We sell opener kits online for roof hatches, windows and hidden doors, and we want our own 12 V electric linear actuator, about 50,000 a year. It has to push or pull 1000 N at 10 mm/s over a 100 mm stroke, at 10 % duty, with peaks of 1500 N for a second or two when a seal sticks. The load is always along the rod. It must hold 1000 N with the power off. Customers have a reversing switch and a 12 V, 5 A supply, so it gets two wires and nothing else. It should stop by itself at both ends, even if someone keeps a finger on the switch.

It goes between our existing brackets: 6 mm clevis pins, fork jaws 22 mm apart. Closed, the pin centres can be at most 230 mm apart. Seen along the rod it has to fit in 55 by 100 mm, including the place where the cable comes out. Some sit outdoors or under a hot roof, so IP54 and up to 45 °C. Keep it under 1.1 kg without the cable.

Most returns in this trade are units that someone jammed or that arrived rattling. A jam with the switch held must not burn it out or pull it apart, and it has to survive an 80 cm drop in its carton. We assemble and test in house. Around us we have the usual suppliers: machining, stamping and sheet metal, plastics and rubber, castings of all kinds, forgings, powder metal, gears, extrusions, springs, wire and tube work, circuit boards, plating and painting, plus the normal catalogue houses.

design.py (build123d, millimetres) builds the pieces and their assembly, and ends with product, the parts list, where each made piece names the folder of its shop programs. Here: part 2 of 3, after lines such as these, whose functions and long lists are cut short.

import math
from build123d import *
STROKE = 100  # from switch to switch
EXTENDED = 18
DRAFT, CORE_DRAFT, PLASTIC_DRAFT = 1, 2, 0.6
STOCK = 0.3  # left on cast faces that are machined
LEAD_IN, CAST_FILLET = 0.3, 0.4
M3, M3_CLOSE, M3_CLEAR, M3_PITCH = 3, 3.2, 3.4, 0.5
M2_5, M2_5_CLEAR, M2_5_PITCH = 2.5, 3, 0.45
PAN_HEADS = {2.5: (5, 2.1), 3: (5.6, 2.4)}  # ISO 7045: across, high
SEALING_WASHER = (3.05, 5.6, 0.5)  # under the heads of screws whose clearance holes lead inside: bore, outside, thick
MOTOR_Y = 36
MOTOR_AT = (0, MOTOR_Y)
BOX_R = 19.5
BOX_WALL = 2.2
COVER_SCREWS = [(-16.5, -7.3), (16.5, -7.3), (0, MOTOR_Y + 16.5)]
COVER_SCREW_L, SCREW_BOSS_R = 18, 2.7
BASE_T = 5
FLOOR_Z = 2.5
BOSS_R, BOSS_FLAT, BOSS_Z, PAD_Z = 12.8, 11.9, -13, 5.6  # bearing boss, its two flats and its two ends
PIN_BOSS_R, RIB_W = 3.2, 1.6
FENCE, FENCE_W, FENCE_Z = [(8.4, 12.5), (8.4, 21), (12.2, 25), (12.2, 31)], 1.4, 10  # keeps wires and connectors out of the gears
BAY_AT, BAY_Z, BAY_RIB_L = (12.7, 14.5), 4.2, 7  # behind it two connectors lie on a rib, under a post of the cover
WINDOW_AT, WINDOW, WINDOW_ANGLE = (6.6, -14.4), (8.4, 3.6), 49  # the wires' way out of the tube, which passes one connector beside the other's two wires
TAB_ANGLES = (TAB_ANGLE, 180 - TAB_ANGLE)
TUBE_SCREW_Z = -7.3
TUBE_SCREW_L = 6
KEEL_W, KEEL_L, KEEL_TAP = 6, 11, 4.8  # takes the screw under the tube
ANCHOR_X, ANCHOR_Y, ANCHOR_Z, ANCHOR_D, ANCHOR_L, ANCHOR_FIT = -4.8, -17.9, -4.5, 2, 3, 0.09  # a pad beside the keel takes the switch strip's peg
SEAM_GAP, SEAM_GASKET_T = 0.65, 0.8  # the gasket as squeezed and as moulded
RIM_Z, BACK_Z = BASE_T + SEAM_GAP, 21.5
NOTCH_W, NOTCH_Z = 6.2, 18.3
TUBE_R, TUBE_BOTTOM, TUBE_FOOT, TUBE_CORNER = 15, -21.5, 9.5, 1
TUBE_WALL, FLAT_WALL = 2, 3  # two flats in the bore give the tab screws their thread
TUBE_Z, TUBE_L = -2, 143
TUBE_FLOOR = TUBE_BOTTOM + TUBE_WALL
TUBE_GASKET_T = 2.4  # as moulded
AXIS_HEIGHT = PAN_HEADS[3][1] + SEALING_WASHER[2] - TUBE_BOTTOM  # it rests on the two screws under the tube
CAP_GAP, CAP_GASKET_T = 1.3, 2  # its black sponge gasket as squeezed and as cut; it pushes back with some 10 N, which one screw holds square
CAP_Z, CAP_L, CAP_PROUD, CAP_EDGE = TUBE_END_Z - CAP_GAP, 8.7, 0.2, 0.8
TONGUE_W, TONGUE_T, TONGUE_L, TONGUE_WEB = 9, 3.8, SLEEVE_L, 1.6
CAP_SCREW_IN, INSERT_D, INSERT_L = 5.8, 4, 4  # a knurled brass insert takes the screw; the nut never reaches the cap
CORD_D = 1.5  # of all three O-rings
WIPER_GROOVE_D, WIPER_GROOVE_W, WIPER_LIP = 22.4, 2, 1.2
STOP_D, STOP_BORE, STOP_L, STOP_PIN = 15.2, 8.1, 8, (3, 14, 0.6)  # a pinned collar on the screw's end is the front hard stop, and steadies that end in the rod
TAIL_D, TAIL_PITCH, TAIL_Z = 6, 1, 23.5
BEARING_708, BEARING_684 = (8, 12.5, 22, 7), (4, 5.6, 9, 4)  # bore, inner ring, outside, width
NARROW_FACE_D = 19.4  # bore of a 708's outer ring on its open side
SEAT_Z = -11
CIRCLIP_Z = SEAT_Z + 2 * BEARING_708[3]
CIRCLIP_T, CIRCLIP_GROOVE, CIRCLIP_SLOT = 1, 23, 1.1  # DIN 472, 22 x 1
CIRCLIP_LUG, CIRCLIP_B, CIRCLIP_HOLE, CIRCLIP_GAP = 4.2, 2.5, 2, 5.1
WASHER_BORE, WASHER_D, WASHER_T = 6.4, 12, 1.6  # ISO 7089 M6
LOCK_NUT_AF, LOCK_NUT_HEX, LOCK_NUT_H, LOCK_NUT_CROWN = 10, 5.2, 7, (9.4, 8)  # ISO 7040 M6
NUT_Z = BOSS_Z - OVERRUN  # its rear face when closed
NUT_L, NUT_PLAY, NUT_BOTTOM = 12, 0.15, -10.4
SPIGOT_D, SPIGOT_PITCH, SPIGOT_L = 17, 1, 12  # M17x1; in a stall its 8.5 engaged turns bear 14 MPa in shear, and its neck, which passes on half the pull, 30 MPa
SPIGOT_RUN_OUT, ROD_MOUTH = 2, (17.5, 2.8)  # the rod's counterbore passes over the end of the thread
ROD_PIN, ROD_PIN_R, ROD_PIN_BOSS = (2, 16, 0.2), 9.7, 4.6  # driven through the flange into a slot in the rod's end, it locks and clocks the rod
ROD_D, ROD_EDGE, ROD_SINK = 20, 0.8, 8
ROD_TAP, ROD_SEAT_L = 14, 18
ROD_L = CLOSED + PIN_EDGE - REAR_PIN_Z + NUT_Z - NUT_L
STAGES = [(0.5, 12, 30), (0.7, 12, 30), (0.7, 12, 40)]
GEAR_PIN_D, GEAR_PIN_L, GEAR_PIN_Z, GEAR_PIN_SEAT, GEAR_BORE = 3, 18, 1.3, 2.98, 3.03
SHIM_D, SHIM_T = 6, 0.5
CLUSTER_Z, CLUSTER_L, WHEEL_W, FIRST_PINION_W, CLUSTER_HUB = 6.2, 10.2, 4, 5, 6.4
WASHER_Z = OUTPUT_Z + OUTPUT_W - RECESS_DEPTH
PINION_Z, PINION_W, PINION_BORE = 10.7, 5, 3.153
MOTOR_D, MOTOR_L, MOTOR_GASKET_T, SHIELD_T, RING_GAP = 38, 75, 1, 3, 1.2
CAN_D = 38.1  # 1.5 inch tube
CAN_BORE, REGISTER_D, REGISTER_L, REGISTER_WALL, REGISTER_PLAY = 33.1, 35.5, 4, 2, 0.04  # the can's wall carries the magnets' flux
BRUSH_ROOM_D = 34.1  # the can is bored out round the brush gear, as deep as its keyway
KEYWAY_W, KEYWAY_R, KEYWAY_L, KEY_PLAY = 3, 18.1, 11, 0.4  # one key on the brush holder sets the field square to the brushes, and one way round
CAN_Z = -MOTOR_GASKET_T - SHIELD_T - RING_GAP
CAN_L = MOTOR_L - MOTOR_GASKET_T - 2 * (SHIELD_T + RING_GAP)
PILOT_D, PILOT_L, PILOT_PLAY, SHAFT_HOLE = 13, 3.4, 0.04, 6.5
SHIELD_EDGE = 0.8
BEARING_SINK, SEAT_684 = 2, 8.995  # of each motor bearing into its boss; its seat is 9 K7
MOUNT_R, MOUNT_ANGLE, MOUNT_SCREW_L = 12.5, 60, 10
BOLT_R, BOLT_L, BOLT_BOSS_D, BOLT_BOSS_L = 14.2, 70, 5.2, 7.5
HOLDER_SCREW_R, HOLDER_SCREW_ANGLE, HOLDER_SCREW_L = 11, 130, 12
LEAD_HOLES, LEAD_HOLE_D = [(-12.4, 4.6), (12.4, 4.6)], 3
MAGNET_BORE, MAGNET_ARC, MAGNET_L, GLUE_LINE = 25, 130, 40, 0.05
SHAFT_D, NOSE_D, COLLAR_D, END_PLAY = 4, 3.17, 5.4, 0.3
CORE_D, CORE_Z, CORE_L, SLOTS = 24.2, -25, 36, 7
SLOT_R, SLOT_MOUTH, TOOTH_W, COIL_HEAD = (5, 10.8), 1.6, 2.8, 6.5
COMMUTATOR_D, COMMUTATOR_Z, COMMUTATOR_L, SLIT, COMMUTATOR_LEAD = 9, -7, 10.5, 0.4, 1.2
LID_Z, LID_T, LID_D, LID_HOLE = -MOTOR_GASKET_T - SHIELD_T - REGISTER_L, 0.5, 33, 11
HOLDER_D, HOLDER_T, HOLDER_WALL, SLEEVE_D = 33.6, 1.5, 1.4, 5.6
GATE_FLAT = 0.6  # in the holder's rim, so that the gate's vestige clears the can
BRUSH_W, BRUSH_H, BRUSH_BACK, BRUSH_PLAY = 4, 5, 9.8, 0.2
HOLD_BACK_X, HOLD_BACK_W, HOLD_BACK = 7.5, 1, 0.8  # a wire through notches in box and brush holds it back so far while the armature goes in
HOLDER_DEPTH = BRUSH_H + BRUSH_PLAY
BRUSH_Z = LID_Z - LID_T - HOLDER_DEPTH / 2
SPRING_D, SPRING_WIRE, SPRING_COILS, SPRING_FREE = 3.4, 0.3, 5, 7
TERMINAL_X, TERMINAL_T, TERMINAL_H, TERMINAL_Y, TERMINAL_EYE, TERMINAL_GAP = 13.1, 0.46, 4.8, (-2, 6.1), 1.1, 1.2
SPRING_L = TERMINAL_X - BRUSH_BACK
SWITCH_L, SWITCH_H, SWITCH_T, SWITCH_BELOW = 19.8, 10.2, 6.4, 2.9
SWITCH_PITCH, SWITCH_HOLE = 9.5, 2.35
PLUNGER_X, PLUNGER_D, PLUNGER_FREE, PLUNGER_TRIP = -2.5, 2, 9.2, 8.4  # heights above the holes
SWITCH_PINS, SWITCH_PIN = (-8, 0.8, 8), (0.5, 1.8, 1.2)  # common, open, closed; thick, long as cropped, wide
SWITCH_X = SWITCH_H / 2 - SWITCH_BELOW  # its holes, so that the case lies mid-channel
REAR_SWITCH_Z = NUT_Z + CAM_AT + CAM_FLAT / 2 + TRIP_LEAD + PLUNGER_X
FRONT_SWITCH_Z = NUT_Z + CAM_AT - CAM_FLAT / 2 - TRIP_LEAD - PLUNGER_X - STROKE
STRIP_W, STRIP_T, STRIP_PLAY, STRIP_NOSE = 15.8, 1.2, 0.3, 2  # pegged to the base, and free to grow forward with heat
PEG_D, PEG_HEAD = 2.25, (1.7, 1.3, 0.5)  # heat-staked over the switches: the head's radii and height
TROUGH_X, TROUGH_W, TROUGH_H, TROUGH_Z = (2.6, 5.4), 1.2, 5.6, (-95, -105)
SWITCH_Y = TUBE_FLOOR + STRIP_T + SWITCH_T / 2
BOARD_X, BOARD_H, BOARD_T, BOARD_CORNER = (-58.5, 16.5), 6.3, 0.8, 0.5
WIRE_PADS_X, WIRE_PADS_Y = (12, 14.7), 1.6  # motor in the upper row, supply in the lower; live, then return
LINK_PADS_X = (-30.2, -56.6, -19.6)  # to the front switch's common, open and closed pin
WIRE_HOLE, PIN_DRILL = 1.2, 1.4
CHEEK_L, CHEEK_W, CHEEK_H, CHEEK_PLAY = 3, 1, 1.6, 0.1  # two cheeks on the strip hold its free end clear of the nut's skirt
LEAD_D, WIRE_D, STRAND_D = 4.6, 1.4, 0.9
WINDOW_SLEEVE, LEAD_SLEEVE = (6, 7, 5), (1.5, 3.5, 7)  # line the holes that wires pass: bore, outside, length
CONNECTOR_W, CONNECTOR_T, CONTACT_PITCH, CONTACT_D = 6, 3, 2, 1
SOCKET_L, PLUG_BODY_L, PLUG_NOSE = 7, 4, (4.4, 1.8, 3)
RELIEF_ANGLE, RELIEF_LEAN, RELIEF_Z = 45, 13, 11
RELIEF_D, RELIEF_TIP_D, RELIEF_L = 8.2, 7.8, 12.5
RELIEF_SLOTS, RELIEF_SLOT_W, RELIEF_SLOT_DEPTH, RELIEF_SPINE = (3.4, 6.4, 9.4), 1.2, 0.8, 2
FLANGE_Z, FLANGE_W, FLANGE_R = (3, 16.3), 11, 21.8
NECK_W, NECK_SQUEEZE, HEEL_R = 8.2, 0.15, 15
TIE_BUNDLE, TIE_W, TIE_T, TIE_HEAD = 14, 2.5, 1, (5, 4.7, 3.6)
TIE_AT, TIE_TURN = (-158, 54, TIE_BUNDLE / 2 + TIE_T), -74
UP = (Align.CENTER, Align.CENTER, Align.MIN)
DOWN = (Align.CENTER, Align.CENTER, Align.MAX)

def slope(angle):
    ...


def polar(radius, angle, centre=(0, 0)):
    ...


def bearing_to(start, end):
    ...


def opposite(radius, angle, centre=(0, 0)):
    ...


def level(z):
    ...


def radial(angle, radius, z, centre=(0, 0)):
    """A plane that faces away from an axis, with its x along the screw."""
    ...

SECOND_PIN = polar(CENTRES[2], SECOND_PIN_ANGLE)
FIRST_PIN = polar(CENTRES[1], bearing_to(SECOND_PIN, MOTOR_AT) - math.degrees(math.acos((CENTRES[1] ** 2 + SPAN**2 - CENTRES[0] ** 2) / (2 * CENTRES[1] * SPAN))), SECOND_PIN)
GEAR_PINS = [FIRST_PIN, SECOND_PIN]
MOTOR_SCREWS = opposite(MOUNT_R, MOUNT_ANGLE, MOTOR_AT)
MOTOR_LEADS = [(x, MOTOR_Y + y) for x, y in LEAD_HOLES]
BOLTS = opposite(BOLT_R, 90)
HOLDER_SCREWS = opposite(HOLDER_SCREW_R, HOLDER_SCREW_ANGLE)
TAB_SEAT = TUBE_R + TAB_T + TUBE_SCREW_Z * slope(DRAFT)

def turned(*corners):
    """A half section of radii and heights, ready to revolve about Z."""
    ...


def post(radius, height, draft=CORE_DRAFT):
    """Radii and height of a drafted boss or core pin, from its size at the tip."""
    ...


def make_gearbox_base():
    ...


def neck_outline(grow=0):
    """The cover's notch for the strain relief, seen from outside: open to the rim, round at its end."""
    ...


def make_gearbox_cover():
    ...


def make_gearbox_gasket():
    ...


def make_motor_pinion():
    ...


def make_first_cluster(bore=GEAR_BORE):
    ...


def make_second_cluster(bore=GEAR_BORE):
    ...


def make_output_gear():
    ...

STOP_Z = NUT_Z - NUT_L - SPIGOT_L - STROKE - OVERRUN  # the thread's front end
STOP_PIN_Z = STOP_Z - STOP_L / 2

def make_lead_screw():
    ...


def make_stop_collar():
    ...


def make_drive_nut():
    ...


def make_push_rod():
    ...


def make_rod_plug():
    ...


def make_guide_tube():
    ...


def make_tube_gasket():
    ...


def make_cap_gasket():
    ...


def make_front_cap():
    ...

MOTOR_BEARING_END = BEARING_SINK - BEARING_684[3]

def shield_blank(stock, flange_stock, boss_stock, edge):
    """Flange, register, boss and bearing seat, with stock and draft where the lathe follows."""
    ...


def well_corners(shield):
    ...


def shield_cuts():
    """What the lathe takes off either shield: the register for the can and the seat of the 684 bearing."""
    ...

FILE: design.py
def front_shield_casting():
    with BuildPart() as shield:
        add(shield_blank(STOCK, STOCK, STOCK, 0))
        Cylinder(SHAFT_HOLE / 2 - 0.1, PILOT_L, align=UP, mode=Mode.SUBTRACT)
        with Locations(Plane((0, 0, -SHIELD_T), x_dir=(1, 0, 0), z_dir=(0, 0, -1))):
            for spots, d, height in ((opposite(MOUNT_R, MOUNT_ANGLE), BOLT_BOSS_D + 1.4, REGISTER_L), (HOLDER_SCREWS, BOLT_BOSS_D, REGISTER_L), (BOLTS, BOLT_BOSS_D - 0.2, BOLT_BOSS_L)):
                with Locations(*[(x, -y) for x, y in spots]):
                    Cone(*post(d / 2, height, 1.5 * DRAFT), align=UP)
        with BuildSketch(level(-SHIELD_T)):  # ribs behind the brushes
            with Locations(*opposite((PILOT_D + REGISTER_D - REGISTER_WALL) / 4, 0)):
                RectangleRounded((REGISTER_D - REGISTER_WALL - PILOT_D) / 2, RIB_W + 0.4, 0.6)
        extrude(amount=-REGISTER_L, taper=CORE_DRAFT)
        fillet(well_corners(shield), CAST_FILLET)
        with Locations(*LEAD_HOLES):
            Cone(LEAD_HOLE_D / 2 + SHIELD_T * slope(2 * CORE_DRAFT), LEAD_HOLE_D / 2, SHIELD_T, align=DOWN, mode=Mode.SUBTRACT)
    return shield.part


def make_front_shield():
    pilot = (PILOT_D - PILOT_PLAY) / 2
    with BuildPart() as shield:
        add(front_shield_casting())
        for cut in (*shield_cuts(), turned((pilot - 0.5, PILOT_L), (pilot, PILOT_L - 0.5), (pilot, 0), (MOTOR_D / 2 - 0.2, 0), (MOTOR_D / 2, -0.2), (MOTOR_D / 2, -SHIELD_T), (MOTOR_D, -SHIELD_T), (MOTOR_D, PILOT_L))):
            revolve(cut, Axis.Z, mode=Mode.SUBTRACT)
        for spots, d in ((opposite(MOUNT_R, MOUNT_ANGLE) + BOLTS, M3), (HOLDER_SCREWS, M2_5)):  # tapped through
            with Locations(*spots):
                Cylinder(d / 2, SHIELD_T + BOLT_BOSS_L, align=DOWN, mode=Mode.SUBTRACT)
    return shield.part


def rear_shield_casting():
    with BuildPart() as shield:
        add(shield_blank(STOCK, 0, 0, SHIELD_EDGE))
        fillet(well_corners(shield), CAST_FILLET)
        with Locations(*BOLTS):
            Cone(M3_CLEAR / 2 + (SHIELD_T + REGISTER_L) * slope(CORE_DRAFT), M3_CLEAR / 2, SHIELD_T + REGISTER_L, align=DOWN, mode=Mode.SUBTRACT)
    return shield.part


def make_rear_shield():
    with BuildPart() as shield:
        add(rear_shield_casting())
        for cut in shield_cuts():
            revolve(cut, Axis.Z, mode=Mode.SUBTRACT)
    return shield.part


def make_motor_can():
    outer, bore, register, step = CAN_D / 2, CAN_BORE / 2, REGISTER_D / 2, REGISTER_L - RING_GAP
    end = [(bore, step), (register, step), (register, 0.2), (register + 0.2, 0), (outer - 0.2, 0), (outer, 0.2)]
    with BuildPart() as can:
        revolve(turned(*[(r, -z) for r, z in end], *[(r, z - CAN_L) for r, z in reversed(end)]), Axis.Z)
        Cylinder(BRUSH_ROOM_D / 2, KEYWAY_L, align=DOWN, mode=Mode.SUBTRACT)
        Box(KEYWAY_R, KEYWAY_W, KEYWAY_L, align=(Align.MIN, Align.CENTER, Align.MAX), mode=Mode.SUBTRACT)
    return can.part


def make_motor_gasket():
    with BuildPart() as gasket:
        with BuildSketch():
            Circle(MOTOR_D / 2)
            Circle(PILOT_D / 2 + 0.1, mode=Mode.SUBTRACT)
            with Locations(*opposite(MOUNT_R, MOUNT_ANGLE)):
                Circle(M3_CLEAR / 2, mode=Mode.SUBTRACT)
            with Locations(*LEAD_HOLES):
                Circle(LEAD_HOLE_D / 2, mode=Mode.SUBTRACT)
        extrude(amount=-MOTOR_GASKET_T)
    return gasket.part


def lid_outline():
    with BuildSketch(mode=Mode.PRIVATE) as outline:
        Circle(LID_D / 2)
        Circle(LID_HOLE / 2, mode=Mode.SUBTRACT)
        with Locations(*HOLDER_SCREWS):
            Circle(M2_5_CLEAR / 2, mode=Mode.SUBTRACT)
        for spots, width in ((BOLTS, BOLT_BOSS_D + 0.6), (LEAD_HOLES, LEAD_HOLE_D + 0.2)):
            for spot in spots:
                SlotCenterPoint((1.5 * spot[0], 1.5 * spot[1]), spot, width, mode=Mode.SUBTRACT)
    return outline.sketch_local


def make_brush_lid():
    with BuildPart() as lid:
        extrude(lid_outline(), LID_T, dir=(0, 0, -1))
    return lid.part


def make_brush_holder():
    half, back = (BRUSH_W + BRUSH_PLAY) / 2, TERMINAL_X + TERMINAL_T
    low, high = TERMINAL_Y[0] - BRUSH_PLAY / 2, TERMINAL_Y[1] + BRUSH_PLAY / 2
    mouth = LID_HOLE / 2 + 0.1
    with BuildPart() as holder:
        with BuildSketch(level(-HOLDER_DEPTH)):
            Circle(HOLDER_D / 2)
            with Locations((-HOLDER_D / 2, 0)):
                Rectangle(2 * GATE_FLAT, HOLDER_D, mode=Mode.SUBTRACT)
        extrude(amount=-HOLDER_T, taper=DRAFT)
        with BuildSketch(level(-HOLDER_DEPTH)):  # key for the can, tapered to lead it on
            with Locations((KEYWAY_R - KEY_PLAY, 0)):
                Rectangle(KEYWAY_W, KEYWAY_W - KEY_PLAY, align=(Align.MAX, Align.CENTER))
        extrude(amount=-HOLDER_T, taper=10)
        with BuildSketch(level(-HOLDER_DEPTH)):  # brush boxes, each with a gap for its terminal
            with BuildLine():
                Polyline((mouth, -half), (mouth, -half - HOLDER_WALL), (back + HOLDER_WALL, -half - HOLDER_WALL), (back + HOLDER_WALL, high + 1), (back - 0.9, high + 1), (back - 0.9, high), (back, high), (back, low), close=True)
            make_face()
            with Locations((mouth, half)):
                Rectangle(back - TERMINAL_GAP - mouth, HOLDER_WALL, align=Align.MIN)
            mirror(about=Plane.YZ)
        extrude(amount=HOLDER_DEPTH, dir=(0, 0, 1), taper=PLASTIC_DRAFT)
        with Locations(*opposite(HOLD_BACK_X + HOLD_BACK, 0)):  # notches for the hold-back wires
            Box(HOLD_BACK_W, 2 * (half + HOLDER_WALL), HOLD_BACK_W + BRUSH_PLAY / 2, align=DOWN, mode=Mode.SUBTRACT)
        with Locations(*HOLDER_SCREWS):
            Cone(*post(SLEEVE_D / 2, HOLDER_DEPTH, DRAFT), align=DOWN)
            Cone(M2_5_CLEAR / 2 - 0.1, M2_5_CLEAR / 2, HOLDER_DEPTH + HOLDER_T, align=DOWN, mode=Mode.SUBTRACT)
        with BuildSketch(level(-HOLDER_DEPTH)):
            Circle(LID_HOLE / 2)
            for spot in BOLTS:
                SlotCenterPoint((1.5 * spot[0], 1.5 * spot[1]), spot, M3_CLEAR + 0.2)
        extrude(amount=-HOLDER_T, mode=Mode.SUBTRACT)
    return holder.part


def make_brush_terminal():
    with BuildPart() as terminal:
        with BuildSketch():
            with Locations((sum(TERMINAL_Y) / 2, 0)):
                RectangleRounded(TERMINAL_Y[1] - TERMINAL_Y[0], TERMINAL_H, 0.5)
            with Locations((LEAD_HOLES[0][1], 0), (0, 0)):  # eyes for the lead and for the brush's braid
                Circle(TERMINAL_EYE / 2, mode=Mode.SUBTRACT)
        extrude(amount=TERMINAL_T)
    return terminal.part


def make_brush_spring():
    with BuildPart() as spring:
        Cylinder(SPRING_D / 2, SPRING_L, align=UP)
        Cylinder(SPRING_D / 2 - SPRING_WIRE, SPRING_L, align=UP, mode=Mode.SUBTRACT)
    return spring.part


# Limit switch carrier and lead entry

FORK_Z, STRIP_END_Z = -KEEL_L - STRIP_PLAY, CAP_Z + TONGUE_L + 2 * STRIP_PLAY
PEGS = [(SWITCH_X, z + side * SWITCH_PITCH / 2) for z in (REAR_SWITCH_Z, FRONT_SWITCH_Z) for side in (-1, 1)]


def make_switch_strip(staked=True):
    """Lies flat: X runs along the screw, Y across, Z up."""
    foot, crown, high = PEG_HEAD
    neck = PEG_D / 2 - SWITCH_T * slope(PLASTIC_DRAFT)
    tail = high * (foot**2 + foot * crown + crown**2) / 3 / neck**2
    with BuildPart() as strip:
        with BuildSketch() as plan:
            with Locations((STRIP_END_Z, 0)):
                Rectangle(TUBE_Z - STRIP_END_Z, STRIP_W, align=(Align.MIN, Align.CENTER))
            chamfer(plan.vertices().group_by(Axis.X)[0], STRIP_NOSE)
            with Locations((FORK_Z, 0)):  # fork round the keel
                RectangleRounded(2 * KEEL_L, KEEL_W + STRIP_PLAY, 0.3, align=(Align.MIN, Align.CENTER), mode=Mode.SUBTRACT)
        extrude(amount=STRIP_T)
        with BuildSketch(Plane.XZ):  # its nose leads it under the tube's rails
            with Locations((STRIP_END_Z, STRIP_T)):
                Polygon((0, 0), (0, -LEAD_IN), (1.5 * STRIP_NOSE, 0), align=None)
        extrude(amount=STRIP_W / 2, both=True, mode=Mode.SUBTRACT)
        peg = (ANCHOR_D + ANCHOR_FIT) / 2
        with Locations((ANCHOR_Z, ANCHOR_X, STRIP_T)):  # pressed into the base, it holds the strip while the tube goes on
            Cylinder(peg, ANCHOR_L - LEAD_IN, align=UP)
            with Locations((0, 0, ANCHOR_L - LEAD_IN)):
                Cone(peg, peg - LEAD_IN, 2 * LEAD_IN, align=UP)
        with Locations(*[(z, x, STRIP_T) for x, z in PEGS]):
            Cone(PEG_D / 2, neck, SWITCH_T, align=UP)
            with Locations((0, 0, SWITCH_T)):
                Cone(*(PEG_HEAD if staked else (neck, neck - tail * slope(CORE_DRAFT), tail)), align=UP)
        with BuildSketch(level(STRIP_T)):  # trough for the wires
            with Locations(*[(sum(TROUGH_Z) / 2, x) for x in TROUGH_X]):
                SlotOverall(TROUGH_Z[0] - TROUGH_Z[1], TROUGH_W)
        extrude(amount=TROUGH_H, taper=DRAFT)
        slot_at, slot_w = (REAR_SWITCH_Z + BOARD_X[0] + CHEEK_L / 2, (SWITCH_H + BOARD_T) / 2), BOARD_T + 2 * CHEEK_PLAY
        with BuildSketch(level(STRIP_T)):  # cheeks for the limit board
            with Locations(slot_at), GridLocations(0, slot_w + CHEEK_W, 1, 2):
                SlotOverall(CHEEK_L, CHEEK_W)
        extrude(amount=CHEEK_H, taper=DRAFT)
        with BuildSketch(Plane.YZ.offset(slot_at[0])):  # their lead-in
            with Locations((slot_at[1], STRIP_T + CHEEK_H)):
                Trapezoid(slot_w + 2 * LEAD_IN, CHEEK_H / 2, 60, rotation=180, align=(Align.CENTER, Align.MIN))
        extrude(amount=CHEEK_L / 2, both=True, mode=Mode.SUBTRACT)
    return strip.part


BOARD_WIRE_HOLES = [(x, side * WIRE_PADS_Y) for side in (1, -1) for x in WIRE_PADS_X] + [(x, 0) for x in LINK_PADS_X]


def make_limit_board():
    with BuildPart() as board:
        with BuildSketch():
            with Locations((sum(BOARD_X) / 2, 0)):
                RectangleRounded(BOARD_X[1] - BOARD_X[0], BOARD_H, BOARD_CORNER)
            with Locations(*[(-x, 0) for x in SWITCH_PINS]):
                Circle(PIN_DRILL / 2, mode=Mode.SUBTRACT)
            with Locations(*BOARD_WIRE_HOLES):
                Circle(WIRE_HOLE / 2, mode=Mode.SUBTRACT)
        extrude(amount=BOARD_T)
    return board.part


RELIEF_AXIS = Plane((RELIEF_Z, 0, FLANGE_R), x_dir=(0, 1, 0), z_dir=(-slope(RELIEF_LEAN), 0, 1))


def make_strain_relief():
    """Its origin lies on the motor's axis: X runs along the screw, Z outward."""
    inside = BOX_R - BOX_WALL - 0.2
    with BuildPart() as relief:
        with BuildSketch(level(HEEL_R)):  # neck and heel
            add(neck_outline(NECK_SQUEEZE))
        extrude(amount=FLANGE_R - HEEL_R)
        with BuildSketch(Plane.YZ.offset(RIM_Z)):
            Circle(inside)
            with Locations((0, HEEL_R)):
                Rectangle(FLANGE_W, BOX_R, align=(Align.CENTER, Align.MIN), mode=Mode.INTERSECT)
        extrude(amount=FLANGE_Z[1] - RIM_Z)
        with BuildSketch(Plane.YZ.offset(FLANGE_Z[0])):  # flange, hollowed to the gearbox
            with Locations((0, FLANGE_R)):
                RectangleRounded(FLANGE_W, FLANGE_R - HEEL_R, 0.5, align=(Align.CENTER, Align.MAX))
            Circle(BOX_R, mode=Mode.SUBTRACT)
        extrude(amount=FLANGE_Z[1] - FLANGE_Z[0])
        with Locations(RELIEF_AXIS.offset(-1)):
            Cone(RELIEF_D / 2, RELIEF_TIP_D / 2, RELIEF_L + 1, align=UP)
        fillet(relief.edges().filter_by(GeomType.CIRCLE).sort_by(Axis.Z)[-1], 0.8)
        for height in RELIEF_SLOTS:
            with BuildSketch(RELIEF_AXIS.offset(height)):
                Circle(RELIEF_D / 2 + 0.2)
                Circle(RELIEF_TIP_D / 2 - RELIEF_SLOT_DEPTH, mode=Mode.SUBTRACT)
                Rectangle(2 * RELIEF_D, RELIEF_SPINE, mode=Mode.SUBTRACT)
            extrude(amount=RELIEF_SLOT_W / 2, both=True, mode=Mode.SUBTRACT)
        with Locations(RELIEF_AXIS):
            Cylinder(LEAD_D / 2, 4 * RELIEF_L, mode=Mode.SUBTRACT)
    return relief.part


# Bought parts


def make_ring(bore, outside, width):
    with BuildPart() as ring:
        Cylinder(outside / 2, width, align=UP)
        Cylinder(bore / 2, width, align=UP, mode=Mode.SUBTRACT)
    return ring.part


def make_inner_ring(sizes):
    return make_ring(sizes[0], sizes[1], sizes[3])


def make_outer_ring(sizes):
    _, inner, outside, width = sizes
    bore, rim, shield = inner / 2 + 0.05, outside / 2, outside / 2 - (outside - inner) / 7
    with BuildPart() as ring:
        revolve(turned((bore, 0.3), (shield, 0.3), (shield, 0), (rim - 0.2, 0), (rim, 0.2), (rim, width - 0.2), (rim - 0.2, width), (shield, width), (shield, width - 0.3), (bore, width - 0.3)), Axis.Z)
    return ring.part


def make_angular_outer_ring():
    """A 708's, with its balls. Its wide face, which takes the thrust, is on top."""
    _, inner, outside, width = BEARING_708
    bore, rim, narrow, wide = inner / 2 + 0.05, outside / 2, NARROW_FACE_D / 2, outside / 2 - (outside - inner) / 4
    with BuildPart() as ring:
        revolve(turned((bore, 1), (narrow, 1), (narrow, 0), (rim - 0.2, 0), (rim, 0.2), (rim, width - 0.3), (rim - 0.3, width), (wide, width), (wide, width - 1), (bore, width - 1)), Axis.Z)
    return ring.part


def make_spring_pin(d, length, wall):
    with BuildPart() as pin:
        Cylinder(d / 2, length)
        chamfer(pin.edges().filter_by(GeomType.CIRCLE), wall / 2)
        Cylinder(d / 2 - wall, length, mode=Mode.SUBTRACT)
        Box(d, d / 8, length, align=(Align.MIN, Align.CENTER, Align.CENTER), mode=Mode.SUBTRACT)
    return pin.part


def make_window_sleeve():
    """Pressed oval in its slot."""
    bore, outside, length = WINDOW_SLEEVE
    with BuildPart() as sleeve:
        with BuildSketch():
            SlotOverall(*[size + 0.3 for size in WINDOW])
            SlotOverall(*[size + 0.3 - outside + bore for size in WINDOW], mode=Mode.SUBTRACT)
        extrude(amount=length)
    return sleeve.part


def connector_half(length):
    with BuildPart(mode=Mode.PRIVATE) as body:
        Box(CONNECTOR_W, CONNECTOR_T, abs(length), align=UP if length > 0 else DOWN)
        chamfer(body.edges().filter_by(Axis.Z), LEAD_IN)
        with GridLocations(CONTACT_PITCH, 0, 2, 1):
            Cylinder(CONTACT_D / 2, 2 * abs(length), mode=Mode.SUBTRACT)
    return body.part


def plug_nose(play=0):
    """Two bevelled corners let it in one way only."""
    with BuildSketch(mode=Mode.PRIVATE) as nose:
        Rectangle(PLUG_NOSE[0] + play, PLUG_NOSE[1] + play)
        chamfer(nose.vertices().group_by(Axis.Y)[-1], 0.6)
    return nose.sketch_local


def make_connector_socket():
    with BuildPart() as socket:
        add(connector_half(SOCKET_L))
        extrude(plug_nose(0.1), PLUG_NOSE[2] + 0.1, mode=Mode.SUBTRACT)
    return socket.part


def make_connector_plug():
    with BuildPart() as plug:
        extrude(plug_nose(), PLUG_NOSE[2])
        with GridLocations(CONTACT_PITCH, 0, 2, 1):
            Cylinder(CONTACT_D / 2, PLUG_NOSE[2], align=UP, mode=Mode.SUBTRACT)
        add(connector_half(-PLUG_BODY_L))
    return plug.part


def make_connector_contacts():
    with BuildPart() as contacts:
        with Locations(level(-PLUG_BODY_L)), GridLocations(CONTACT_PITCH, 0, 2, 1):
            Cylinder(CONTACT_D / 2, PLUG_BODY_L + SOCKET_L, align=UP)
    return contacts.part


def make_o_ring(bore):
    with BuildPart() as ring:
        Torus((bore + CORD_D) / 2, CORD_D / 2)
    return ring.part


def make_pan_screw(d, length):
    (across, high), point = PAN_HEADS[d], 0.35
    with BuildPart() as screw:
        with BuildSketch(Plane.XZ):
            with BuildLine():
                Polyline((across / 4, high), (0, high), (0, -length), (d / 2 - point, -length), (d / 2, point - length), (d / 2, 0), (across / 2, 0), (across / 2, 0.45 * high))
                RadiusArc((across / 2, 0.45 * high), (across / 4, high), -across / 3.5)
            make_face()
        revolve(axis=Axis.Z)
        for angle in (0, 90):  # cross recess
            with BuildSketch(Plane.XZ.rotated((0, 0, angle))):
                with Locations((0, high)):
                    Trapezoid(0.6 * across, 0.7 * high, 55, rotation=180, align=(Align.CENTER, Align.MIN))
            extrude(amount=d / 9, both=True, mode=Mode.SUBTRACT)
    return screw.part


def make_insert():
    with BuildPart() as insert:
        Cylinder(INSERT_D / 2, INSERT_L, align=DOWN)
        Cylinder(M3 / 2, INSERT_L, align=DOWN, mode=Mode.SUBTRACT)
    return insert.part


def make_lock_nut():
    with BuildPart() as nut:
        with BuildSketch():
            RegularPolygon(LOCK_NUT_AF / 2, 6, major_radius=False)
        extrude(amount=LOCK_NUT_HEX)
        with Locations(level(LOCK_NUT_HEX)):
            Cone(LOCK_NUT_CROWN[0] / 2, LOCK_NUT_CROWN[1] / 2, LOCK_NUT_H - LOCK_NUT_HEX, align=UP)
        Cylinder(TAIL_D / 2, LOCK_NUT_H, align=UP, mode=Mode.SUBTRACT)
    return nut.part


def make_circlip():
    outer = CIRCLIP_GROOVE / 2
    reach, across = outer - CIRCLIP_LUG + CIRCLIP_HOLE, CIRCLIP_GAP / 2 + CIRCLIP_HOLE
    turn = math.asin(across / reach)
    with BuildPart() as ring:
        with BuildSketch() as flat:
            Circle(outer + CIRCLIP_B)
            with Locations((0, -0.2 * CIRCLIP_B)):
                Circle(outer - 0.8 * CIRCLIP_B, mode=Mode.SUBTRACT)
            with Locations(Location((0, 0), math.degrees(turn))), Locations((-CIRCLIP_GAP / 4, -outer)):
                Rectangle(2 * CIRCLIP_HOLE + CIRCLIP_GAP / 2, 2 * CIRCLIP_LUG)
            mirror(about=Plane.YZ)
            Circle(outer, mode=Mode.INTERSECT)
            Rectangle(CIRCLIP_GAP, 2 * outer, align=(Align.CENTER, Align.MAX), mode=Mode.SUBTRACT)
            fillet(flat.vertices(), 0.2 * CIRCLIP_B)
            with Locations(*[(side * across, -reach * math.cos(turn)) for side in (-1, 1)]):  # for the pliers
                Circle(CIRCLIP_HOLE / 2, mode=Mode.SUBTRACT)
        extrude(amount=CIRCLIP_T)
    return ring.part


def make_gear_pin():
    with BuildPart() as pin:
        Cylinder(GEAR_PIN_D / 2, GEAR_PIN_L, align=UP)
        chamfer(pin.edges().filter_by(GeomType.CIRCLE), 0.2)
    return pin.part


def make_magnet():
    with BuildPart() as magnet:
        revolve(turned((MAGNET_BORE / 2, -MAGNET_L / 2), (CAN_BORE / 2 - GLUE_LINE, -MAGNET_L / 2), (CAN_BORE / 2 - GLUE_LINE, MAGNET_L / 2), (MAGNET_BORE / 2, MAGNET_L / 2)), Axis.Z, MAGNET_ARC)
    return magnet.part


FRONT_BEARING_Z = -MOTOR_GASKET_T + MOTOR_BEARING_END
REAR_BEARING_Z = -MOTOR_L - BEARING_SINK


def make_armature_shaft():
    shaft, collar, nose = SHAFT_D / 2, COLLAR_D / 2, NOSE_D / 2
    rear, front, neck, tip = REAR_BEARING_Z + BEARING_684[3] + END_PLAY, FRONT_BEARING_Z, PILOT_L - MOTOR_GASKET_T, PINION_Z + PINION_W
    with BuildPart() as part:
        revolve(turned((0, REAR_BEARING_Z), (shaft - LEAD_IN, REAR_BEARING_Z), (shaft, REAR_BEARING_Z + LEAD_IN), (shaft, rear), (collar, rear), (collar, front), (shaft, front), (shaft, neck),
                       (nose, neck + 1), (nose, tip - LEAD_IN), (nose - LEAD_IN, tip), (0, tip)), Axis.Z)
    return part.part


def armature_slots():
    with BuildSketch(mode=Mode.PRIVATE) as slots:
        Circle(SLOT_R[1])
        Circle(SLOT_R[0], mode=Mode.SUBTRACT)
        with PolarLocations(CORE_D / 4, SLOTS):
            Rectangle(CORE_D / 2, TOOTH_W, mode=Mode.SUBTRACT)
    return slots.sketch_local


def make_armature_core():
    with BuildPart() as core:
        with BuildSketch():
            Circle(CORE_D / 2)
            Circle(COLLAR_D / 2, mode=Mode.SUBTRACT)
            add(armature_slots(), mode=Mode.SUBTRACT)
            with PolarLocations(SLOT_R[1], SLOTS, 180 / SLOTS):
                Rectangle(CORE_D - 2 * SLOT_R[1] + 2, SLOT_MOUTH, mode=Mode.SUBTRACT)
        extrude(amount=-CORE_L)
    return core.part


def make_armature_winding():
    with BuildPart() as winding:
        with BuildSketch():
            add(armature_slots())
            Circle(SLOT_R[1] - 0.3, mode=Mode.INTERSECT)
        extrude(amount=-CORE_L)
        for z, way in ((0, 1), (-CORE_L, -1)):  # coil heads
            with BuildSketch(Plane.XZ):
                with BuildLine():
                    Polyline((COLLAR_D / 2 + 0.5, z + way * COIL_HEAD), (COLLAR_D / 2 + 0.5, z), (SLOT_R[1], z))
                    RadiusArc((SLOT_R[1], z), (COLLAR_D / 2 + 0.5, z + way * COIL_HEAD), -way * (COIL_HEAD + 1.5))
                make_face()
            revolve(axis=Axis.Z)
    return winding.part


def make_commutator():
    with BuildPart() as commutator:
        with BuildSketch():
            Circle(COMMUTATOR_D / 2)
            Circle(COLLAR_D / 2, mode=Mode.SUBTRACT)
            with PolarLocations(COMMUTATOR_D / 2, SLOTS):
                Rectangle(1.4, SLIT, mode=Mode.SUBTRACT)
        extrude(amount=-COMMUTATOR_L)
        revolve(turned((COMMUTATOR_D / 2 - COMMUTATOR_LEAD * slope(25), 0), (COMMUTATOR_D / 2 + 0.1, -COMMUTATOR_LEAD), (COMMUTATOR_D / 2 + 0.1, 0)), Axis.Z, mode=Mode.SUBTRACT)  # lead-in for the brushes
        with Locations(level(-COMMUTATOR_L)), PolarLocations(COMMUTATOR_D / 2, SLOTS, 180 / SLOTS):  # hooks for the wire
            Box(1.6, 1.2, 1.6, align=UP)
    return commutator.part


def make_brush():
    with BuildPart() as brush:
        Box(BRUSH_BACK, BRUSH_W, BRUSH_H, align=(Align.MIN, Align.CENTER, Align.CENTER))
        Cylinder(COMMUTATOR_D / 2, BRUSH_H, mode=Mode.SUBTRACT)
        with Locations((HOLD_BACK_X, 0, BRUSH_H / 2)):
            Box(HOLD_BACK_W, BRUSH_W, HOLD_BACK_W, align=DOWN, mode=Mode.SUBTRACT)
    return brush.part


def make_switch_case():
    top = SWITCH_H - SWITCH_BELOW
    with BuildPart() as case:
        with Locations((0, top - SWITCH_H / 2)):
            Box(SWITCH_L, SWITCH_H, SWITCH_T, align=UP)
        chamfer(case.edges().filter_by(Axis.Z), 0.4)
        with GridLocations(SWITCH_PITCH, 0, 2, 1):
            Cylinder(SWITCH_HOLE / 2, SWITCH_T, align=UP, mode=Mode.SUBTRACT)
        with Locations(Location((PLUNGER_X, top - 1, SWITCH_T / 2), (90, 0, 0))):  # the plunger's guide
            Cylinder(PLUNGER_D / 2 + 0.05, 2.4, mode=Mode.SUBTRACT)
        with BuildSketch(level(SWITCH_T - 1.2)):  # joint of case and cover
            with Locations((0, top - SWITCH_H / 2)):
                Rectangle(SWITCH_L, SWITCH_H)
                Rectangle(SWITCH_L - 0.4, SWITCH_H - 0.4, mode=Mode.SUBTRACT)
        extrude(amount=0.15, mode=Mode.SUBTRACT)
    return case.part


def make_switch_plunger():
    foot = SWITCH_H - SWITCH_BELOW - 0.2
    with BuildPart() as plunger:
        with Locations(Location((PLUNGER_X, (PLUNGER_FREE + foot) / 2, SWITCH_T / 2), (90, 0, 0))):
            Cylinder(PLUNGER_D / 2, PLUNGER_FREE - foot)
        fillet(plunger.edges().group_by(Axis.Y)[-1], PLUNGER_D / 5)
    return plunger.part


def make_switch_pins():
    with BuildPart() as pins:
        with Locations(*[(x, -SWITCH_BELOW - SWITCH_PIN[1] / 2, SWITCH_T / 2) for x in SWITCH_PINS]):
            Box(*SWITCH_PIN)
    return pins.part


def make_cable_tie():
    r = TIE_BUNDLE / 2
    with BuildPart() as tie:
        with BuildSketch(Plane.XZ):
            Circle(r + TIE_T)
            Circle(r, mode=Mode.SUBTRACT)
        extrude(amount=TIE_W / 2, both=True)
        with Locations((0, 0, r)):
            Box(*TIE_HEAD, align=UP)
        fillet(tie.faces().sort_by(Axis.Z)[-1].edges(), TIE_T / 2)
        with Locations((0, 0, r + TIE_HEAD[2])):  # slot of the ratchet
            Box(2 * TIE_T, TIE_W + 0.6, 2 * TIE_T, mode=Mode.SUBTRACT)
    return tie.part


# Places. The actuator lies along x with its motor on top.

FRAME = Plane((0, 0, AXIS_HEIGHT), x_dir=(0, 1, 0), z_dir=(1, 0, 0)).location


def at(z, spot=(0, 0), turn=0, flip=False):
    return FRAME * Location((*spot, z), (0, 0, turn)) * Rot(0, 180 * flip, 0)


def point(x, y, z):
    """A point of the actuator's frame, in the product's."""
    return [z, x, y + AXIS_HEIGHT]


def meshed(turn, wheel_at, pinion_at, stage):
    """How far a pinion is turned so that it meshes with its wheel."""
    _, pinion, wheel = STAGES[stage]
    line = bearing_to(wheel_at, pinion_at)
    return line + 180 + 180 / pinion - (turn - line) * wheel / pinion


SECOND_TURN = meshed(0, (0, 0), SECOND_PIN, 2)
FIRST_TURN = meshed(SECOND_TURN, SECOND_PIN, FIRST_PIN, 1)
PINION_TURN = meshed(FIRST_TURN, FIRST_PIN, MOTOR_AT, 0)
SWITCH_PLACES = [Location(point(SWITCH_X, SWITCH_Y - SWITCH_T / 2, REAR_SWITCH_Z), (0, 0, 180)), Location(point(SWITCH_X, SWITCH_Y + SWITCH_T / 2, FRONT_SWITCH_Z), (180, 0, 0))]
BOARD_BACK = SWITCH_H / 2 + BOARD_T
CONNECTOR_ENDS = [BAY_AT[1] + side * (SOCKET_L + PLUG_BODY_L) / 2 for side in (-1, 1)]
CONNECTOR_Z = [BAY_Z + (k + 0.5) * CONNECTOR_T for k in (0, 1)]
# The motor's connector lies below, the supply's on top. Each has its socket on the live side, so neither fits in the other's place.
CONNECTOR_PLACES = [FRAME * Plane((BAY_AT[0], BAY_AT[1] - side * (SOCKET_L - PLUG_BODY_L) / 2, z), x_dir=(1, 0, 0), z_dir=(0, side, 0)).location for side, z in zip((-1, 1), CONNECTOR_Z)]
ROD_TIP_Z = NUT_Z - NUT_L - ROD_L - EXTENDED
MOTOR_BOLTS, MOTOR_HOLDER_SCREWS = [[(x, MOTOR_Y + y) for x, y in spots] for spots in (BOLTS, HOLDER_SCREWS)]

# Wiring

DOWNWARD, FORWARD, REARWARD = (0, -1, 0), (0, 0, -1), (0, 0, 1)
LANE_X, LANE_Z, LANE_R, LANE_CORNER, WIRE_BEND = (13.6, 15.1), (6.6, 8.3), (12.6, 14.2), -22, 4.5  # four wires behind the fence
BOARD_SIDES = (SWITCH_H / 2 - WIRE_D / 2, BOARD_BACK + WIRE_D / 2)
LINK_HEIGHTS = (-WIRE_D - 0.05, WIRE_D + 0.05, 0)  # the three links lie one above another
# The lead drops behind the motor and lies in five loops, bound by the tie.
LEAD_LOOPS = [(-4, 31, 83), (-22, 34, 74), (-39, 36, 62), (-59, 43, 48), (-79, 51, 35), (-96, 55, 26), (-120, 50, 17), (-141, 52, 14), (-157, 52, 12), (-179, 57, 14), (-202, 67, 13), (-222, 67, 10),
              (-235, 57, 7), (-231, 42, 4), (-214, 33, 3), (-190, 39, 3), (-173, 50, 3), (-159, 58, 6), (-152, 68, 6), (-153, 85, 5), (-152, 106, 7), (-145, 121, 9), (-131, 127, 10), (-115, 120, 10), (-105, 102, 9), (-102, 81, 7),
              (-111, 64, 6), (-126, 55, 6), (-142, 50, 7), (-157, 50, 8), (-168, 53, 8), (-175, 63, 7), (-184, 60, 7), (-183, 47, 9), (-174, 38, 11), (-164, 43, 11), (-158, 55, 12), (-150, 74, 14), (-144, 91, 15),
              (-133, 99, 15), (-121, 94, 14), (-116, 82, 12), (-122, 69, 10), (-137, 62, 8), (-158, 54, 8), (-175, 46, 6), (-192, 39, 8), (-205, 31, 8), (-204, 19, 5), (-191, 17, 3), (-177, 27, 3), (-167, 43, 3),
              (-158, 52, 4), (-149, 60, 3), (-143, 77, 3), (-133, 98, 5)]
BLACK_TAIL, RED_TAIL = [(-134, 98, 5), (-134, 102, 6), (-138, 109, 11), (-145, 114, 17), (-150, 115, 19)], [(-132, 98, 5), (-131, 102, 6), (-133, 109, 10), (-137, 115, 16), (-138, 117, 19)]

def way(x, y, z):
    return [z, x, y]


def run(*stations):
    """Stations of the actuator's frame, each with its heading."""
    return [["frame", point(*spot), way(*heading)] for spot, heading in stations]


def laid(spots):
    """A smooth run through points of the product's frame."""
    ahead, behind = spots[1:] + spots[-1:], spots[:1] + spots[:-1]
    return [["frame", list(spot), list(((Vector(b) - Vector(spot)).normalized() if b != spot else Vector()) + ((Vector(spot) - Vector(a)).normalized() if a != spot else Vector()))] for a, spot, b in zip(behind, spots, ahead)]


def at_connector(outer, high, end):
    return (BAY_AT[0] + (outer - 0.5) * CONTACT_PITCH, CONNECTOR_ENDS[end], CONNECTOR_Z[high]), DOWNWARD


def to_connector(outer, high):
    """Behind the fence to the bay."""
    x, z = LANE_X[outer], LANE_Z[high]
    return [((x, FENCE[3][1], z), DOWNWARD), ((x, FENCE[2][1] + 1, z), DOWNWARD), at_connector(outer, high, 1)]


def harness(outer, high):
    """From a connector under the output gear and through the base's window to a pad of the limit board."""
    z = LANE_Z[high]
    hole = polar((0.5 - outer) * WIRE_D, WINDOW_ANGLE + 90, polar(0.9 * outer - 0.4 - (WIRE_D + 0.1) * high, WINDOW_ANGLE, WINDOW_AT))
    pad = (BOARD_SIDES[outer], SWITCH_Y + (WIRE_PADS_Y, -WIRE_PADS_Y)[high])
    return run(at_connector(outer, high, 0), ((LANE_R[outer], CONNECTOR_ENDS[0] - 5.5, z), DOWNWARD), ((*polar(LANE_R[outer], LANE_CORNER), z), (*polar(1, LANE_CORNER - 90), 0)), ((*polar(WIRE_BEND, 45, hole), z), (-1, -1, 0)),
               ((*hole, z - WIRE_BEND), FORWARD), ((*hole, -1), FORWARD), ((*pad, REAR_SWITCH_Z + BOARD_X[1] + 0.5), FORWARD), ((*pad, REAR_SWITCH_Z + WIRE_PADS_X[outer]), FORWARD))


def on_relief(radius, aside=0):
    """A station on the strain relief's bore, heading into the gearbox."""
    spot = polar(aside, RELIEF_ANGLE - 90, polar(radius, RELIEF_ANGLE, MOTOR_AT))
    return (*spot, RELIEF_Z + (FLANGE_R - radius) * slope(RELIEF_LEAN)), (*polar(-1, RELIEF_ANGLE), slope(RELIEF_LEAN))


def supply_core(outer):
    return run(on_relief(HEEL_R, (outer - 0.5) * (WIRE_D + 0.1)), ((LANE_X[outer] - 5, MOTOR_Y + 6.5, RELIEF_Z + 1.5), (0, -1, -0.3)), *to_connector(outer, 1))


def motor_lead(outer):
    x, y = MOTOR_LEADS[outer]
    over = [((x + 1.2, y - WIRE_BEND, LANE_Z[0]), (0.3, -1, 0))] if outer else [((x + WIRE_BEND, y + 0.5, LANE_Z[0]), (1, 0.1, 0)), ((LANE_X[0] - 9, y + 0.5, LANE_Z[0]), (1, -0.2, 0))]
    return run(((x, y, BRUSH_Z), REARWARD), ((x, y, LANE_Z[0] - WIRE_BEND), REARWARD), *over, *to_connector(outer, 0))


def switch_link(pin):
    """From the board, over its diodes and along the strip's trough to one pin of the front switch."""
    z, y, foot = REAR_SWITCH_Z + LINK_PADS_X[pin], SWITCH_Y + LINK_HEIGHTS[pin], SWITCH_H / 2
    over, trough, beside = foot - WIRE_BEND - (not LINK_HEIGHTS[pin]), sum(TROUGH_X) / 2, foot + WIRE_D / 2 + 0.05
    return run(((foot, SWITCH_Y, z), (-1, 0, 0)), ((over, y, z + over - foot), FORWARD), ((over, y, REAR_SWITCH_Z + BOARD_X[0] - WIRE_BEND), FORWARD),
               ((trough, y, TROUGH_Z[0] + 1), FORWARD), ((trough, y, TROUGH_Z[1] - 1), FORWARD), ((beside, y, FRONT_SWITCH_Z + SWITCH_L / 2 + 1.5), FORWARD),
               ((beside, y, FRONT_SWITCH_Z + SWITCH_PINS[pin] + SWITCH_PIN[0] / 2), FORWARD))


def outer_lead():
    inside = [on_relief(radius) for radius in (HEEL_R, FLANGE_R + RELIEF_L)]
    return run(*[(spot, [-part for part in heading]) for spot, heading in inside]) + laid([tuple(point(*inside[1][0]))] + LEAD_LOOPS)[1:]


def copies(piece, count):
    return [f"{piece}-{k + 1}" for k in range(count)]


def put(names, source, travel, **more):
    return {"put": names if isinstance(names, list) else [names], "from": source, "travel": travel, **more}


if __name__ == "__main__":
    inner_708, outer_708, inner_684, outer_684 = make_inner_ring(BEARING_708), make_angular_outer_ring(), make_inner_ring(BEARING_684), make_outer_ring(BEARING_684)
    plug, socket, contacts = make_connector_plug(), make_connector_socket(), make_connector_contacts()
    bearing_stations, motor_bearing_stations = (SEAT_Z, SEAT_Z + BEARING_708[3]), (FRONT_BEARING_Z, REAR_BEARING_Z)
    gear_pin, shim, can_ring = make_gear_pin(), make_ring(GEAR_PIN_D + 0.06, SHIM_D, SHIM_T), make_o_ring(REGISTER_D)
    magnet, brush, brush_spring, terminal = make_magnet(), make_brush(), make_brush_spring(), make_brush_terminal()
    switch_case, switch_plunger, switch_pins = make_switch_case(), make_switch_plunger(), make_switch_pins()
    cover_screw, tube_screw, motor_screw = make_pan_screw(M3, COVER_SCREW_L), make_pan_screw(M3, TUBE_SCREW_L), make_pan_screw(M3, MOUNT_SCREW_L)
    through_bolt, holder_screw = make_pan_screw(M3, BOLT_L), make_pan_screw(M2_5, HOLDER_SCREW_L)
    sealing_washer, on_washer = make_ring(*SEALING_WASHER), Pos(0, 0, SEALING_WASHER[2])
    keel_seat, cap_seat = [FRAME * radial(-90, -TUBE_BOTTOM, z).location for z in (TUBE_SCREW_Z, CAP_Z + CAP_SCREW_IN)]
    bolt_seats = [at(-MOTOR_L, spot, flip=True) for spot in MOTOR_BOLTS]
    assembly = Compound(children=[
        at(0) * make_gearbox_base(),  # Gearbox base-1
        at(0) * make_gearbox_cover(),  # Gearbox cover-1
        at(BASE_T + (SEAM_GAP - SEAM_GASKET_T) / 2) * make_gearbox_gasket(),  # Gearbox gasket-1
        *[at(NOTCH_Z, spot) * cover_screw for spot in COVER_SCREWS],  # Cover screw
        FRAME * radial(RELIEF_ANGLE, 0, 0, MOTOR_AT).location * make_strain_relief(),  # Strain relief-1
        *[at(GEAR_PIN_Z, spot) * gear_pin for spot in GEAR_PINS],  # Gear pin
        *[at(z, spot) * shim for z in (PAD_Z, CLUSTER_Z + CLUSTER_L + 0.05) for spot in GEAR_PINS],  # Shim
        at(CLUSTER_Z, FIRST_PIN, FIRST_TURN) * make_first_cluster(),  # First cluster gear-1
        at(CLUSTER_Z + CLUSTER_L, SECOND_PIN, SECOND_TURN, flip=True) * make_second_cluster(),  # Second cluster gear-1
        at(CIRCLIP_Z) * make_output_gear(),  # Output gear-1
        at(WASHER_Z) * make_ring(WASHER_BORE, WASHER_D, WASHER_T),  # Washer-1
        at(WASHER_Z + WASHER_T) * make_lock_nut(),  # Lock nut-1
        *[place * outer_708 for place in (at(SEAT_Z), at(CIRCLIP_Z, flip=True))],  # Screw bearing outer
        *[at(z) * inner_708 for z in bearing_stations],  # Screw bearing inner
        at(CIRCLIP_Z) * make_circlip(),  # Circlip-1
        at(0) * make_lead_screw(),  # Lead screw-1
        at(STOP_Z - STOP_L) * make_stop_collar(),  # Stop collar-1
        FRAME * radial(90, 0, STOP_PIN_Z).location * make_spring_pin(*STOP_PIN),  # Collar pin-1
        at(NUT_Z - EXTENDED) * make_drive_nut(),  # Drive nut-1
        at(NUT_Z - EXTENDED - ROD_PIN[1] / 2, (ROD_PIN_R, 0)) * make_spring_pin(*ROD_PIN),  # Rod pin-1
        at(NUT_Z - NUT_L - EXTENDED) * make_push_rod(),  # Push rod-1
        at(ROD_TIP_Z) * make_rod_plug(),  # Rod plug-1
        at((TUBE_GASKET_T + TUBE_Z) / 2) * make_tube_gasket(),  # Tube gasket-1
        at(TUBE_Z) * make_guide_tube(),  # Guide tube-1
        *[FRAME * radial(angle, TAB_SEAT, TUBE_SCREW_Z).location * tube_screw for angle in TAB_ANGLES],  # Tab screw
        keel_seat * on_washer * tube_screw,  # Keel screw-1
        *[seat * sealing_washer for seat in (keel_seat, cap_seat, *bolt_seats)],  # Sealing washer
        at(CAP_Z + (CAP_GAP + CAP_GASKET_T) / 2) * make_cap_gasket(),  # Cap gasket-1
        at(CAP_Z) * make_front_cap(),  # Front cap-1
        at(CAP_Z - CAP_L + WIPER_LIP + WIPER_GROOVE_W / 2) * make_o_ring(ROD_D),  # Rod seal-1
        cap_seat * Pos(0, 0, -TUBE_WALL) * make_insert(),  # Cap insert-1
        cap_seat * on_washer * tube_screw,  # Cap screw-1
        Location(point(0, TUBE_FLOOR, 0)) * make_switch_strip(),  # Switch strip-1
        *[place * switch_case for place in SWITCH_PLACES],  # Limit switch case
        *[place * switch_plunger for place in SWITCH_PLACES],  # Limit switch plunger
        *[place * switch_pins for place in SWITCH_PLACES],  # Limit switch terminals
        Location(point(BOARD_BACK, SWITCH_Y, REAR_SWITCH_Z), (90, 0, 0)) * make_limit_board(),  # Limit board-1
        at(0, MOTOR_AT) * make_motor_gasket(),  # Motor gasket-1
        *[at(FLOOR_Z - LEAD_SLEEVE[2], spot) * make_ring(*LEAD_SLEEVE) for spot in MOTOR_LEADS],  # Lead sleeve
        at((FLOOR_Z - WINDOW_SLEEVE[2]) / 2, WINDOW_AT, WINDOW_ANGLE) * make_window_sleeve(),  # Window sleeve-1
        *[place * plug for place in CONNECTOR_PLACES],  # Connector plug
        *[place * socket for place in CONNECTOR_PLACES],  # Connector socket
        *[place * contacts for place in CONNECTOR_PLACES],  # Connector contacts
        *[at(FLOOR_Z, spot) * motor_screw for spot in MOTOR_SCREWS],  # Motor screw
        at(-MOTOR_GASKET_T, MOTOR_AT) * make_front_shield(),  # Front shield-1
        at(CAN_Z, MOTOR_AT) * make_motor_can(),  # Motor can-1
        at(-MOTOR_L, MOTOR_AT, flip=True) * make_rear_shield(),  # Rear shield-1
        *[at(z, MOTOR_AT) * can_ring for z in (CAN_Z + RING_GAP / 2, CAN_Z - CAN_L - RING_GAP / 2)],  # Can seal
        *[seat * on_washer * through_bolt for seat in bolt_seats],  # Through bolt
        *[at(CORE_Z - CORE_L / 2, MOTOR_AT, turn - MAGNET_ARC / 2) * magnet for turn in (0, 180)],  # Stator magnet
        *[at(z, MOTOR_AT) * outer_684 for z in motor_bearing_stations],  # Motor bearing outer
        *[at(z, MOTOR_AT) * inner_684 for z in motor_bearing_stations],  # Motor bearing inner
        at(0, MOTOR_AT) * make_armature_shaft(),  # Armature shaft-1
        at(CORE_Z, MOTOR_AT) * make_armature_core(),  # Armature core-1
        at(CORE_Z, MOTOR_AT) * make_armature_winding(),  # Armature winding-1
        at(COMMUTATOR_Z, MOTOR_AT) * make_commutator(),  # Commutator-1
        at(PINION_Z, MOTOR_AT, PINION_TURN) * make_motor_pinion(),  # Motor pinion-1
        at(LID_Z, MOTOR_AT) * make_brush_lid(),  # Brush lid-1
        at(LID_Z - LID_T, MOTOR_AT) * make_brush_holder(),  # Brush holder-1
        *[at(LID_Z - LID_T - HOLDER_DEPTH - HOLDER_T, spot, flip=True) * holder_screw for spot in MOTOR_HOLDER_SCREWS],  # Holder screw
        *[at(BRUSH_Z, MOTOR_AT, turn) * brush for turn in (0, 180)],  # Carbon brush
        *[FRAME * radial(turn, BRUSH_BACK, BRUSH_Z, MOTOR_AT).location * brush_spring for turn in (0, 180)],  # Brush spring
        *[FRAME * Plane((side * TERMINAL_X, MOTOR_Y, BRUSH_Z), x_dir=(0, 1, 0), z_dir=(side, 0, 0)).location * terminal for side in (1, -1)],  # Brush terminal
        Location(TIE_AT, (0, 0, TIE_TURN)) * make_cable_tie(),  # Cable tie-1
    ])

    AXIAL, TO_REAR, TO_FRONT, BELOW = [1, 0, 0], [1, 0, 0], [-1, 0, 0], [0, 0, -1]
    ON_AXIS = point(0, 0, 0)
    RATIOS = [pinion / wheel for _, pinion, wheel in STAGES]
    OUT, IN = STROKE - EXTENDED, -EXTENDED
    ARMATURE = "wound armature 24 x 36, 7 slots, 12 V, 4200 rpm at 0.075 N m and 3.8 A"
    SWITCH = "subminiature microswitch V4, 20 x 10 x 6.4, pin plunger, 10 A 250 V, PCB"
    REAR_SWITCH, FRONT_SWITCH = [[f"Limit switch {part}-{k}" for part in ("case", "plunger", "terminals")] for k in (1, 2)]
    THRUST_BEARING = "angular contact ball bearing 708A, 8 x 22 x 7, 30 degrees, paired back to back, C0 1.5 kN"
    CONNECTOR = "keyed 2-pole connector, plug and socket, 2 mm pitch, 9 A"
    CORES = ("red plastic", "black plastic")
    SILVER = "#c6c8cb paint"
    product = {
        "name": "Parallel-drive DC linear actuator, 12 V, 1000 N, 100 mm stroke",
        "yearly": 50000,
        "pieces": {
            "Gearbox base": {"folder": "gearbox_base", "material": "zinc", "finish": SILVER},
            "Gearbox cover": {"folder": "gearbox_cover", "material": "zinc", "finish": SILVER},
            "Gearbox gasket": {"folder": "gearbox_gasket", "material": "rubber NBR", "finish": "black rubber"},
            "Strain relief": {"folder": "strain_relief", "material": "TPE", "finish": "black plastic"},
            "First cluster gear": {"folder": "first_cluster", "material": "sintered steel", "finish": "steel"},
            "Second cluster gear": {"folder": "second_cluster", "material": "sintered steel", "finish": "steel"},
            "Output gear": {"folder": "output_gear", "material": "sintered steel", "finish": "steel"},
            "Motor pinion": {"folder": "motor_pinion", "material": "steel C45", "finish": "steel"},
            "Lead screw": {"folder": "lead_screw", "material": "steel C45", "finish": "blackened steel"},
            "Stop collar": {"folder": "stop_collar", "material": "sintered steel", "finish": "steel"},
            "Drive nut": {"folder": "drive_nut", "material": "acetal (POM)", "finish": "white plastic",
                          "threads": [{"male": True, "d": SPIGOT_D, "pitch": SPIGOT_PITCH, "from": [0, 0, -NUT_L - SPIGOT_RUN_OUT], "to": [0, 0, -NUT_L - SPIGOT_L]}]},
            "Push rod": {"folder": "push_rod", "material": "aluminium 6063-T6", "finish": "aluminium",
                         "threads": [{"male": False, "d": SPIGOT_D, "pitch": SPIGOT_PITCH, "from": [0, 0, -ROD_MOUTH[1]], "to": [0, 0, -ROD_TAP]}]},
            "Rod plug": {"folder": "rod_plug", "material": "aluminium 6061-T6", "finish": "aluminium"},
            "Guide tube": {"folder": "guide_tube", "material": "aluminium 6063-T6", "finish": "aluminium"},
            "Tube gasket": {"folder": "tube_gasket", "material": "rubber NBR", "finish": "black rubber"},
            "Cap gasket": {"folder": "cap_gasket", "material": "foam", "finish": "black rubber"},  # closed-cell EPDM sponge
            "Front cap": {"folder": "front_cap", "material": "acetal (POM)", "finish": "black plastic"},
            "Switch strip": {"folder": "switch_strip", "material": "ABS V0", "finish": "white plastic", "set": True},
            "Limit board": {"folder": "limit_board", "material": "FR4", "finish": "green"},
            "Motor gasket": {"folder": "motor_gasket", "material": "card", "finish": "#c8402e card"},  # red vulcanised fibre
            "Front shield": {"folder": "front_shield", "material": "zinc", "finish": "zinc"},
            "Rear shield": {"folder": "rear_shield", "material": "zinc", "finish": "zinc"},
            "Motor can": {"folder": "motor_can", "material": "mild steel S235", "finish": SILVER},
            "Brush lid": {"folder": "brush_lid", "material": "card", "finish": "#c8402e card"},  # red vulcanised fibre
            "Brush holder": {"folder": "brush_holder", "material": "PA6-GF30", "finish": "black plastic"},
            "Brush terminal": {"folder": "brush_terminal", "material": "brass C260", "finish": "brass"},
            "Brush spring": {"folder": "brush_spring", "material": "stainless steel 304", "finish": "stainless steel"},
            "Carbon brush": {"bought": "copper-graphite motor brush 4 x 5 x 6 with braid and hold-back notch, 5 A", "material": "carbon graphite", "finish": "black", "grams": 0.4},
            "Stator magnet": {"bought": "ferrite arc magnet for motors, 33 x 25 x 40, 130 degrees", "material": "ferrite", "finish": "dark grey", "grams": 25.5},
            "Armature shaft": {"bought": ARMATURE, "material": "hardened steel", "finish": "ground steel", "grams": 14},
            "Armature core": {"bought": ARMATURE, "material": "electrical steel", "finish": "steel", "grams": 68},
            "Armature winding": {"bought": ARMATURE, "material": "copper", "finish": "copper", "grams": 32},
            "Commutator": {"bought": ARMATURE, "material": "copper", "finish": "copper", "grams": 2.5},
            "Motor bearing outer": {"bought": "BEARING 684"},
            "Motor bearing inner": {"bought": "BEARING 684"},
            "Screw bearing outer": {"bought": THRUST_BEARING, "material": "bearing steel 100Cr6", "finish": "ground steel", "grams": 8.5},
            "Screw bearing inner": {"bought": THRUST_BEARING, "material": "bearing steel 100Cr6", "finish": "ground steel", "grams": 3.5},
            "Collar pin": {"bought": "slotted spring pin ISO 8752 3 x 14, heavy duty, 6.32 kN", "material": "spring steel", "finish": "oiled spring steel", "grams": 0.46},
            "Rod pin": {"bought": "slotted spring pin ISO 13337 2 x 16, light duty, 1.5 kN", "material": "spring steel", "finish": "oiled spring steel", "grams": 0.13},
            "Circlip": {"bought": "bore circlip DIN 472 22 x 1, groove 23 x 1.1", "material": "spring steel", "finish": "blackened spring steel", "grams": 1},
            "Gear pin": {"bought": "hardened dowel pin 3 m6 x 18, steel, ISO 8734", "material": "hardened steel, 60 HRC", "finish": "ground steel", "grams": 1},
            "Shim": {"bought": "shim ring 3 x 6 x 0.5, steel, DIN 988", "material": "steel strip, cold rolled", "finish": "steel", "grams": 0.08},
            "Washer": {"bought": "ISO7089 M6"},
            "Lock nut": {"bought": "ISO7040 M6"},
            "Rod seal": {"bought": f"ORING {ROD_D}x{CORD_D}", "material": "rubber NBR"},
            "Can seal": {"bought": f"ORING {REGISTER_D}x{CORD_D}", "material": "silicone", "finish": "#d2503c rubber"},
            "Cover screw": {"bought": f"ISO7045 M3x{COVER_SCREW_L} class 8.8"},
            "Tab screw": {"bought": f"ISO7045 M3x{TUBE_SCREW_L}"},
            "Keel screw": {"bought": f"ISO7045 M3x{TUBE_SCREW_L}"},
            "Cap screw": {"bought": f"ISO7045 M3x{TUBE_SCREW_L}"},
            "Cap insert": {"bought": f"INSERT M3x{INSERT_L}"},
            "Sealing washer": {"bought": "sealing washer for M3, 3 x 5.6 x 0.5, nylon", "material": "pa66", "finish": "natural white nylon", "grams": 0.01},
            "Motor screw": {"bought": f"ISO7045 M3x{MOUNT_SCREW_L}"},
            "Through bolt": {"bought": f"motor through-bolt M3 x {BOLT_L}, cross-recessed pan head, zinc plated", "material": "steel", "finish": "zinc steel", "grams": 4.2,
                             "threads": [{"male": True, "d": M3, "pitch": M3_PITCH, "from": [0, 0, 20 - BOLT_L], "to": [0, 0, -BOLT_L]}]},
            "Holder screw": {"bought": f"ISO7045 M2.5x{HOLDER_SCREW_L}"},
            "Limit switch case": {"bought": SWITCH, "material": "pbt", "finish": "#6b2f1e plastic", "grams": 1.3},
            "Limit switch plunger": {"bought": SWITCH, "material": "pbt", "finish": "white plastic", "grams": 0.02},
            "Limit switch terminals": {"bought": SWITCH, "material": "brass", "finish": "silver-plated", "grams": 0.028},
            "Lead sleeve": {"bought": "silicone insulating sleeve 1.5 x 3.5 x 7", "material": "silicone", "finish": "black rubber", "grams": 0.06},
            "Window sleeve": {"bought": "silicone insulating sleeve 6 x 7 x 5", "material": "silicone", "finish": "black rubber", "grams": 0.06},
            "Connector plug": {"bought": CONNECTOR, "material": "pa66", "finish": "white plastic", "grams": 0.1},
            "Connector socket": {"bought": CONNECTOR, "material": "pa66", "finish": "white plastic", "grams": 0.1},
